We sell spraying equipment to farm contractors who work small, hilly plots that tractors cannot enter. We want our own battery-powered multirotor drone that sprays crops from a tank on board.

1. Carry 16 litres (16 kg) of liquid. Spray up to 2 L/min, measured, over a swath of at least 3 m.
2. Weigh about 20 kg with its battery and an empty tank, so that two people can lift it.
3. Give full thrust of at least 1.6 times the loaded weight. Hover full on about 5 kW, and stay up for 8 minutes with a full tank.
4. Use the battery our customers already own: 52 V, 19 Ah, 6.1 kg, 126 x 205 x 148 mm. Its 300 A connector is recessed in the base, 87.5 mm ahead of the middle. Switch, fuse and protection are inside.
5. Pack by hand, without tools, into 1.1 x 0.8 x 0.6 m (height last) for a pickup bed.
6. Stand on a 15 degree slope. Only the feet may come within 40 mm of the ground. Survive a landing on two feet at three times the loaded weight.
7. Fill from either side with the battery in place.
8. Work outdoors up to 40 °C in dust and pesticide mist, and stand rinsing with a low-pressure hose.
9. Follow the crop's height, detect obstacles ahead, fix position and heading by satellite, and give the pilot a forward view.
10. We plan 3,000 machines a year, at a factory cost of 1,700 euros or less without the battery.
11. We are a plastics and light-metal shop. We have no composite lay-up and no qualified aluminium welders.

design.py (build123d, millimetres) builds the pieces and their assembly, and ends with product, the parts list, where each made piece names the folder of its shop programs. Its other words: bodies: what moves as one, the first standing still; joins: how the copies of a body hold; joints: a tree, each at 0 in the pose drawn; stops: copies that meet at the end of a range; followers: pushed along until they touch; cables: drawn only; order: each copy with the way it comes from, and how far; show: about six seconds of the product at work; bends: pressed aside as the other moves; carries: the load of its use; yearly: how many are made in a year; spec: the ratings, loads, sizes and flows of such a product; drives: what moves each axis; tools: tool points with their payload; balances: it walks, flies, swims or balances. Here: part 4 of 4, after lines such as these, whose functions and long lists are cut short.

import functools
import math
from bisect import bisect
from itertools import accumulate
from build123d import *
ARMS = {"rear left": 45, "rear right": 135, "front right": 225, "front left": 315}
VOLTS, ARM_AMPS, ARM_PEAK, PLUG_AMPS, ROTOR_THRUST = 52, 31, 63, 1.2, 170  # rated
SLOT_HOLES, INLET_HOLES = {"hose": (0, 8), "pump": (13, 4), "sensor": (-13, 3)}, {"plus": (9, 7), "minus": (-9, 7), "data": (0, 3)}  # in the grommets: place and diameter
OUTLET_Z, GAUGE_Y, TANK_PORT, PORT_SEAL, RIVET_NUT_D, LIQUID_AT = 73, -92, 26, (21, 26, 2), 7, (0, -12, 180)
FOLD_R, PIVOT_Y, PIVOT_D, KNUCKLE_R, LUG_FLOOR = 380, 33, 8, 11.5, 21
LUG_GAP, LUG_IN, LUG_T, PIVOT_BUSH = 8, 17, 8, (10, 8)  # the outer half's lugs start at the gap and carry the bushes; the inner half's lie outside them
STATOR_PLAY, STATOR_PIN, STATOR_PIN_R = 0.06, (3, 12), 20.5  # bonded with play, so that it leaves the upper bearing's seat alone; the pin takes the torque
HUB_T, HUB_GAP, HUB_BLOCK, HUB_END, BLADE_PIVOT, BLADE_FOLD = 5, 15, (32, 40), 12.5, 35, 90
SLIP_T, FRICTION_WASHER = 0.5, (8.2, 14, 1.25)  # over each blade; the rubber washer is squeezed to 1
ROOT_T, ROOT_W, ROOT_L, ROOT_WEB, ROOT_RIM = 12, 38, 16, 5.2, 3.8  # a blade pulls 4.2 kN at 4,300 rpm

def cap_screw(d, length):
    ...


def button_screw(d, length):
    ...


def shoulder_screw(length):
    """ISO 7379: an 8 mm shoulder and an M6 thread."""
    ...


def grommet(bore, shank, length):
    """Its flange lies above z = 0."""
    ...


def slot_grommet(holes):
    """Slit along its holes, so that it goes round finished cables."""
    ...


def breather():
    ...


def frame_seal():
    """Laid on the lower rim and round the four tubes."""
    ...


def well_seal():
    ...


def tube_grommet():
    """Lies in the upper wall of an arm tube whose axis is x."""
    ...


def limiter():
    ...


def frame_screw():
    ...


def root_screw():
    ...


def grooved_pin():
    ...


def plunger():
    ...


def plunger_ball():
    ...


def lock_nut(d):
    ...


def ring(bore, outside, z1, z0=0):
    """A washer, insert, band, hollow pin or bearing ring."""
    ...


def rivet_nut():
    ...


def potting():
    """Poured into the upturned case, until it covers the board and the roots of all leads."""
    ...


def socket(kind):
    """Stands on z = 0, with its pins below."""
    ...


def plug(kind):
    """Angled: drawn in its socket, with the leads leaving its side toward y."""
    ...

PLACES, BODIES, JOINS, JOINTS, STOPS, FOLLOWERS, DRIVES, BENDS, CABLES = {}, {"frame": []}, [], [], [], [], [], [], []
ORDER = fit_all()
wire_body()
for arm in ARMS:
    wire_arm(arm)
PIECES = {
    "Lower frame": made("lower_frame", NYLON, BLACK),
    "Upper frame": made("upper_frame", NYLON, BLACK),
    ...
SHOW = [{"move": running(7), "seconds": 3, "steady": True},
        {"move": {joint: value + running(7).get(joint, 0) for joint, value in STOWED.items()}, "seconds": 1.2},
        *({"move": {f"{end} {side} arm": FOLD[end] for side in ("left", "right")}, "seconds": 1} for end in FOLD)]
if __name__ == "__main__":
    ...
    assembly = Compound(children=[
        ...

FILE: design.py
        *[at * ring(4, 5, -8) for at in PLACES["Insert M4"]],  # Insert M4
        *[at * rivet_nut() for at in PLACES["Rivet nut"]],  # Rivet nut
        *[at * ring(1.8, STATOR_PIN[0], -STATOR_PIN[1]) for at in PLACES["Spring pin"]],  # Spring pin
        *[at * grooved_pin() for at in PLACES["Grooved pin"]],  # Grooved pin
        *[at * ring(PIVOT_D + 0.03, PIVOT_BUSH[0] + 0.02, -PIVOT_BUSH[1]) for at in PLACES["Pivot bush"]],  # Pivot bush
        *[at * plunger() for at in PLACES["Plunger"]],  # Plunger
        *[at * plunger_ball() for at in PLACES["Plunger ball"]],  # Plunger ball
        *[at * ring(30, 31.4, 7) for at in PLACES["Ear clamp"]],  # Ear clamp
        *[at * ring(6.4, 16, 2) for at in PLACES["Thrust washer"]],  # Thrust washer
        *[at * ring(8.2, 20, (HUB_GAP - ROOT_T) / 2) for at in PLACES["Blade washer"]],  # Blade washer
        *[at * potting() for at in PLACES["Potting"]],  # Potting
        *[at * socket("phase") for at in PLACES["Phase socket"]],  # Phase socket
        *[at * plug("phase") for at in PLACES["Phase plug"]],  # Phase plug
        *[at * grommet(4, 11.2, 6) for at in PLACES["Stem grommet"]],  # Stem grommet
        *[at * slot_grommet(SLOT_HOLES) for at in PLACES["Slot grommet"]],  # Slot grommet
        PLACES["Inlet grommet"][0] * slot_grommet(INLET_HOLES),  # Inlet grommet-1
        PLACES["Breather"][0] * breather(),  # Breather-1
        PLACES["Frame seal"][0] * frame_seal(),  # Frame seal-1
        PLACES["Well seal"][0] * well_seal(),  # Well seal-1
        PLACES["Main socket"][0] * socket("main"),  # Main socket-1
        PLACES["Main plug"][0] * plug("main"),  # Main plug-1
        *[at * socket("arm") for at in PLACES["Arm socket"]],  # Arm socket
        *[at * plug("arm") for at in PLACES["Arm plug"]],  # Arm plug
        *[at * root_screw() for at in PLACES["Root screw"]],  # Root screw

        *[at * frame_screw() for at in PLACES["Frame screw"]],  # Frame screw
        *[at * ring(8.2, 20, SLIP_T) for at in PLACES["Slip washer"]],  # Slip washer
        *[at * ring(*FRICTION_WASHER) for at in PLACES["Friction washer"]],  # Friction washer
        *[at * ring(*PORT_SEAL) for at in PLACES["Port seal"]],  # Port seal
        *[at * limiter() for at in PLACES["Limiter"]],  # Limiter
        *[at * tube_grommet() for at in PLACES["Tube grommet"]],  # Tube grommet
        *[at * shoulder_screw(2 * (LUG_IN + LUG_T)) for at in PLACES["Pivot screw"]],  # Pivot screw
        *[at * shoulder_screw(HUB_GAP + 2 * HUB_T) for at in PLACES["Blade screw"]],  # Blade screw
        *[at * cap_screw(3, 6) for at in PLACES["Screw M3x6"]],  # Screw M3x6
        *[at * cap_screw(3, 8) for at in PLACES["Screw M3x8"]],  # Screw M3x8
        *[at * cap_screw(4, 10) for at in PLACES["Screw M4x10"]],  # Screw M4x10
        *[at * cap_screw(4, 12) for at in PLACES["Screw M4x12"]],  # Screw M4x12
        *[at * cap_screw(4, 20) for at in PLACES["Screw M4x20"]],  # Screw M4x20
        *[at * cap_screw(4, 35) for at in PLACES["Screw M4x35"]],  # Screw M4x35
        *[at * cap_screw(5, 35) for at in PLACES["Screw M5x35"]],  # Screw M5x35
        *[at * cap_screw(5, 40) for at in PLACES["Screw M5x40"]],  # Screw M5x40
        *[at * cap_screw(5, 65) for at in PLACES["Screw M5x65"]],  # Screw M5x65
        *[at * cap_screw(6, 12) for at in PLACES["Screw M6x12"]],  # Screw M6x12
        *[at * cap_screw(6, 40) for at in PLACES["Screw M6x40"]],  # Screw M6x40
        *[at * button_screw(3, 6) for at in PLACES["Button screw M3x6"]],  # Button screw M3x6
        *[at * button_screw(3, 10) for at in PLACES["Button screw M3x10"]],  # Button screw M3x10
        *[at * button_screw(4, 10) for at in PLACES["Button screw M4x10"]],  # Button screw M4x10
        *[at * lock_nut(4) for at in PLACES["Nut M4"]],  # Nut M4
        *[at * lock_nut(5) for at in PLACES["Nut M5"]],  # Nut M5
        *[at * lock_nut(6) for at in PLACES["Nut M6"]],  # Nut M6
    ])

product = {
    "name": "Crop-spraying quadcopter, 16 litres",
    "yearly": 3000,
    "pieces": PIECES,
    "bodies": BODIES,
    "joins": JOINS,
    "joints": JOINTS,
    "stops": STOPS,
    "followers": FOLLOWERS,
    "bends": BENDS,
    "drives": DRIVES,
    "tools": [{"on": "Tank-1", "at": LIQUID_AT, "payload_kg": 16}],
    "balances": True,
    "cables": CABLES,
    "order": ORDER,
    "show": SHOW,
    "carries": [{"on": ["Tank-1"], "newtons": 160}],
    "spec": {"grams": 20000, "volts": VOLTS, "watts": 5000,
             "loads": [{"on": f"Motor mount-{k}", "newtons": ROTOR_THRUST, "way": (0, 0, 1)} for k in range(1, len(ARMS) + 1)]},
}
